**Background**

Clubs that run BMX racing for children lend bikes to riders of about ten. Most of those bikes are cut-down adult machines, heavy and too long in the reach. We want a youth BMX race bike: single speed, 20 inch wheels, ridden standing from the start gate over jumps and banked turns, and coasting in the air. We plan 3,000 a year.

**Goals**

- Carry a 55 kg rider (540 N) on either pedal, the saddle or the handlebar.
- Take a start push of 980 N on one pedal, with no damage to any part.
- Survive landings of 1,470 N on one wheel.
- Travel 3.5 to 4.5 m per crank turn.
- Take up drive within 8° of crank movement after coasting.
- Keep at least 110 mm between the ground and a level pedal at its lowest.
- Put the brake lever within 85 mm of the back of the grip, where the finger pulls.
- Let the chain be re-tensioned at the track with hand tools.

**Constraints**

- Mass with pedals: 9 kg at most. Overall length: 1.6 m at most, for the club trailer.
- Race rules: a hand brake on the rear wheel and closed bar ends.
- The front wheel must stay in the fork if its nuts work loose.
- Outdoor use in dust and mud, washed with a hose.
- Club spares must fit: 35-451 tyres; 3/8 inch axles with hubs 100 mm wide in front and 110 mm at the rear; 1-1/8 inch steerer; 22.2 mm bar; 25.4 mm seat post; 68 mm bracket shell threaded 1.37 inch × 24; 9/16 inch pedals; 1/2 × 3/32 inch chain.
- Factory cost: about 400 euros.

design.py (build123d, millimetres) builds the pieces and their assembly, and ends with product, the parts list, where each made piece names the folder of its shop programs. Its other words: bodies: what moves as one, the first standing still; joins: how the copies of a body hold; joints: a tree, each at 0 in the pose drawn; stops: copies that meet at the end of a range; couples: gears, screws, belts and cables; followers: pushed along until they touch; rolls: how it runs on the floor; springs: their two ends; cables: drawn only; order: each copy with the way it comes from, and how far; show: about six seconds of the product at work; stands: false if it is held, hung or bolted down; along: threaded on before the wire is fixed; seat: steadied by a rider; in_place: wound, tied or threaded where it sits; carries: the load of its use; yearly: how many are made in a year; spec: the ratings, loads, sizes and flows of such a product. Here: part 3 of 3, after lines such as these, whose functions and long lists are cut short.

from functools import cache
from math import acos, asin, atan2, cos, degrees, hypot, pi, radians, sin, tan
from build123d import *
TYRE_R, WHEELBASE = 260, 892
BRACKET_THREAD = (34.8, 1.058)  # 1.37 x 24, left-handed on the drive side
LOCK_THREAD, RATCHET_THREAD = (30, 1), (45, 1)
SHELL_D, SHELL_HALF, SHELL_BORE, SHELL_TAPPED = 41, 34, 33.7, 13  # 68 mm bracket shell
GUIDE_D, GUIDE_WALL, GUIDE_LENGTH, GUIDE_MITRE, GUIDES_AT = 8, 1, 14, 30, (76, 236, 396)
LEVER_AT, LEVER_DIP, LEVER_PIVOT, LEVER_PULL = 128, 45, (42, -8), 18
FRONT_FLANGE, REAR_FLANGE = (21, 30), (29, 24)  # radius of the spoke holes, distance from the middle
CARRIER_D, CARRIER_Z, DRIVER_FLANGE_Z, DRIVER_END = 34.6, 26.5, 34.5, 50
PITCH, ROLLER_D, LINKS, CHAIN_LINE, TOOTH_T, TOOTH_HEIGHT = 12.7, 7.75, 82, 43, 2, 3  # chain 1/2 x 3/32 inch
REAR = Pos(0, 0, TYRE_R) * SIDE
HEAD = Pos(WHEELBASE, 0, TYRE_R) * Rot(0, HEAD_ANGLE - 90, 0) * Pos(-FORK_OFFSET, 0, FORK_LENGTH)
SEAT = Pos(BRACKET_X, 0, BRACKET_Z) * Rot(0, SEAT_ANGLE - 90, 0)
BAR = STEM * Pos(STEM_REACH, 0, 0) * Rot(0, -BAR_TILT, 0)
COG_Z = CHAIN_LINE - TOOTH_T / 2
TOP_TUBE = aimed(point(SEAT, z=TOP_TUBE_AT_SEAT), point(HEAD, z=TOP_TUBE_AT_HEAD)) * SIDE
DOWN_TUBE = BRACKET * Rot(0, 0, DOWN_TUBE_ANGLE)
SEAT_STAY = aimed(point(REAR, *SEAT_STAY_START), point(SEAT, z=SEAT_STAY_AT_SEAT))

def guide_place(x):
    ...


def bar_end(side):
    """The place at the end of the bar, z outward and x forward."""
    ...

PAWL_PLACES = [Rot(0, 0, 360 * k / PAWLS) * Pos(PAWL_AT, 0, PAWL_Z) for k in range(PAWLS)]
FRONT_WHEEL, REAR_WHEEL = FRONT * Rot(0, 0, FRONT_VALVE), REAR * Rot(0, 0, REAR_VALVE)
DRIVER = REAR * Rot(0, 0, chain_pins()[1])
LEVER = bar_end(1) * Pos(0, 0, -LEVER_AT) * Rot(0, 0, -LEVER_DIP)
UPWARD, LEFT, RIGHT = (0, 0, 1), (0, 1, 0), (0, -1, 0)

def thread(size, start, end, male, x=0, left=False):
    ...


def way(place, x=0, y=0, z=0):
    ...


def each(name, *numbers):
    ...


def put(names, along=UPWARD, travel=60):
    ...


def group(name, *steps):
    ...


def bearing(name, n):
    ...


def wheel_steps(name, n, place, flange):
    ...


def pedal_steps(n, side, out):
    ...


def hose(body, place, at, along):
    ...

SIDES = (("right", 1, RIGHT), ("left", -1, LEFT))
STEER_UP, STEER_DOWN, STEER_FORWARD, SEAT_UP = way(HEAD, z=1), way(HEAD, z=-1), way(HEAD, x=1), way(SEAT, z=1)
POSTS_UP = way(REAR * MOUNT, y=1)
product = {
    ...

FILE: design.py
    "cables": [{"d": 5, "finish": "black rubber", "through": [
        hose("lever", LEVER, (41, 0, -12), (-0.2, 0, -1)), hose("steering", LEVER, (35, 0, -55), (0, 0, -1)), hose("steering", HEAD, (80, -35, 238), (-0.3, 1, -0.6)),
        hose("steering", HEAD, (25, 42, 195), (-1, 0.8, -1)), hose("frame", HEAD, (-5, 62, 110), (-0.4, -0.3, -1)),
        *[hose("frame", guide_place(x), (0, 0, 0), (-1, 0, 0)) for x in reversed(GUIDES_AT)], hose("frame", SEAT, (0, 19, 126), (-1, 0.1, -0.1)),
        hose("frame", SEAT_STAY, (150, 38, -15), (-1, 0.1, 0.1)), *[hose(f"pad {n}", REAR, (x, 72, -36), (-1, -0.1, 0)) for n, x in ((2, 39), (1, 35))]]}],
    "order": [
        put("Bracket shell-1"), put("Seat tube-1", SEAT_UP),
        put("Down tube-1", way(DOWN_TUBE, x=1)), put("Top tube-1", way(TOP_TUBE, x=1)),
        put("Gusset-1", way(DOWN_TUBE, y=-1)), put("Head tube-1", STEER_FORWARD), put(each("Hose guide", 1, 2, 3), way(TOP_TUBE, y=-1), 8),
        *[step for side, k, out in SIDES for step in (put(f"Chain stay {side}-1", (-1, 0, 0)), put(f"Seat stay {side}-1", way(SEAT_STAY, -3, -k)), put(f"Dropout {side}-1", out))],

        put("Bracket cup right-1", RIGHT), group("spindle", put("Spindle-1"), put(bearing("Bracket", 1), RIGHT), put(bearing("Bracket", 2), LEFT)),
        put("@spindle", LEFT, 150), put("Bracket cup left-1", LEFT),
        group("chainset", put("Crank right-1"), put("Chainring-1", LEFT), put(each("Chainring nut", 1, 2, 3, 4, 5), LEFT), put(each("Chainring bolt", 1, 2, 3, 4, 5), RIGHT)),
        put("@chainset", RIGHT), put("Crank bolt-1", RIGHT), put("Crank left-1", LEFT), put("Crank bolt-2", LEFT),
        group("fork", put("Steerer-1"), put("Fork leg-1", RIGHT), put("Fork leg-2", LEFT), put(each("Fork end", 1, 2), STEER_DOWN),
              put("Star nut-1", STEER_UP), put(bearing("Headset", 1), STEER_UP, 180)),
        put("@fork", STEER_DOWN, 200), put(bearing("Headset", 2), STEER_UP),
        *[put(f"{p}-1", STEER_UP) for p in ("Centring ring", "Dust cover", "Stem spacer", "Stem", "Top cap", "Preload screw")],
        put(each("Pinch screw", 1, 2), LEFT),
        group("bar", put("Handlebar-1"), put("Crossbar-1", way(BAR, z=1))),
        *[put(p, STEER_FORWARD) for p in ("@bar", "Stem plate-1", each("Plate screw", 1, 2, 3, 4))],
        group("front wheel", *wheel_steps("Front", 1, FRONT_WHEEL, FRONT_FLANGE), put("Lock nut-1", RIGHT)),
        put("@front wheel", STEER_DOWN, 320), *[put(f"{p}-{n}", out) for n, (*_, out) in enumerate(SIDES, 1) for p in ("Safety washer", "Track nut")],
        group("driver", put("Driver-1"), put(bearing("Driver", 1), RIGHT), put(bearing("Driver", 2), RIGHT), put("Cog-1", RIGHT), put("Lock ring-1", RIGHT),
              *[put(f"Pawl spring-{k + 1}", way(DRIVER * p, x=1), 15) for k, p in enumerate(PAWL_PLACES)], put(each("Pawl", 1, 2, 3), LEFT)),
        group("rear wheel", *wheel_steps("Rear", 2, REAR_WHEEL, REAR_FLANGE), put("Ratchet ring-1", RIGHT, 70), put("Axle sleeve-1", RIGHT, 70), put("@driver", RIGHT, 70),
              put("Driver lock nut-1", RIGHT), put("Rotor-1", LEFT), put(each("Rotor screw", *range(1, 7)), LEFT)),

        put("Caliper carrier-1", POSTS_UP), put(each("Caliper washer", 3, 4), LEFT), put(each("Carrier screw", 1, 2), LEFT),
        *[put(p, POSTS_UP) for p in (["Caliper-1", *each("Brake pad", 1, 2)], each("Caliper washer", 1, 2), each("Caliper screw", 1, 2))],
        put("@rear wheel", (-1, 0, 0), 350), {"put": ["Chain-1"], "in_place": "wound"},  # laid on open and closed with a pin
        *[step for n, (side, _, out) in enumerate(SIDES, 1) for step in (
            group(f"{side} tensioner", put(f"Tensioner-{n}"), put(f"Jack screw-{n}", (1, 0, 0))), put(f"@{side} tensioner", out), put(f"Track nut-{n + 2}", out))],
        put(["Lever body-1", "Lever blade-1"], way(LEVER, z=1), 160),
        *[put(f"{p}-{n}", way(bar_end(k), z=1), 130) for p in ("Grip", "Bar plug") for n, k in ((1, 1), (2, -1))],
        put("Seat collar-1", SEAT_UP), group("seat", put("Seat post-1"), put("Saddle-1", SEAT_UP), put("Saddle pin-1", LEFT)), put("@seat", SEAT_UP, 110), put("Collar screw-1", LEFT),
        *pedal_steps(1, "right", RIGHT), *pedal_steps(2, "left", LEFT),
    ],
    "show": [{"move": {"cranks": 360, "right pedal": 360, "left pedal": -360}, "seconds": 3, "steady": True},
             {"move": {"steering": 35}, "seconds": 0.8}, {"move": {"steering": -35}, "seconds": 1}, {"move": {"steering": 0, "lever": LEVER_PULL}, "seconds": 0.8},
             {"move": {"lever": 0}, "seconds": 0.4}],
    "carries": [{"on": ["Saddle-1"], "newtons": 540}, {"on": ["Pedal-1"], "newtons": 540}, {"on": each("Grip", 1, 2), "newtons": 540}],
    "spec": {"size": [WHEELBASE + 2 * TYRE_R, 600, None], "grams": 8100},
}
product["pieces"]["Driver"].update(thread(LOCK_THREAD, COG_Z + TOOTH_T + 1.3, DRIVER_END, True))
product["pieces"]["Bracket shell"]["threads"] = [thread(BRACKET_THREAD, k * SHELL_HALF, k * (SHELL_HALF - SHELL_TAPPED), False, left=k > 0)["threads"][0] for k in (1, -1)]
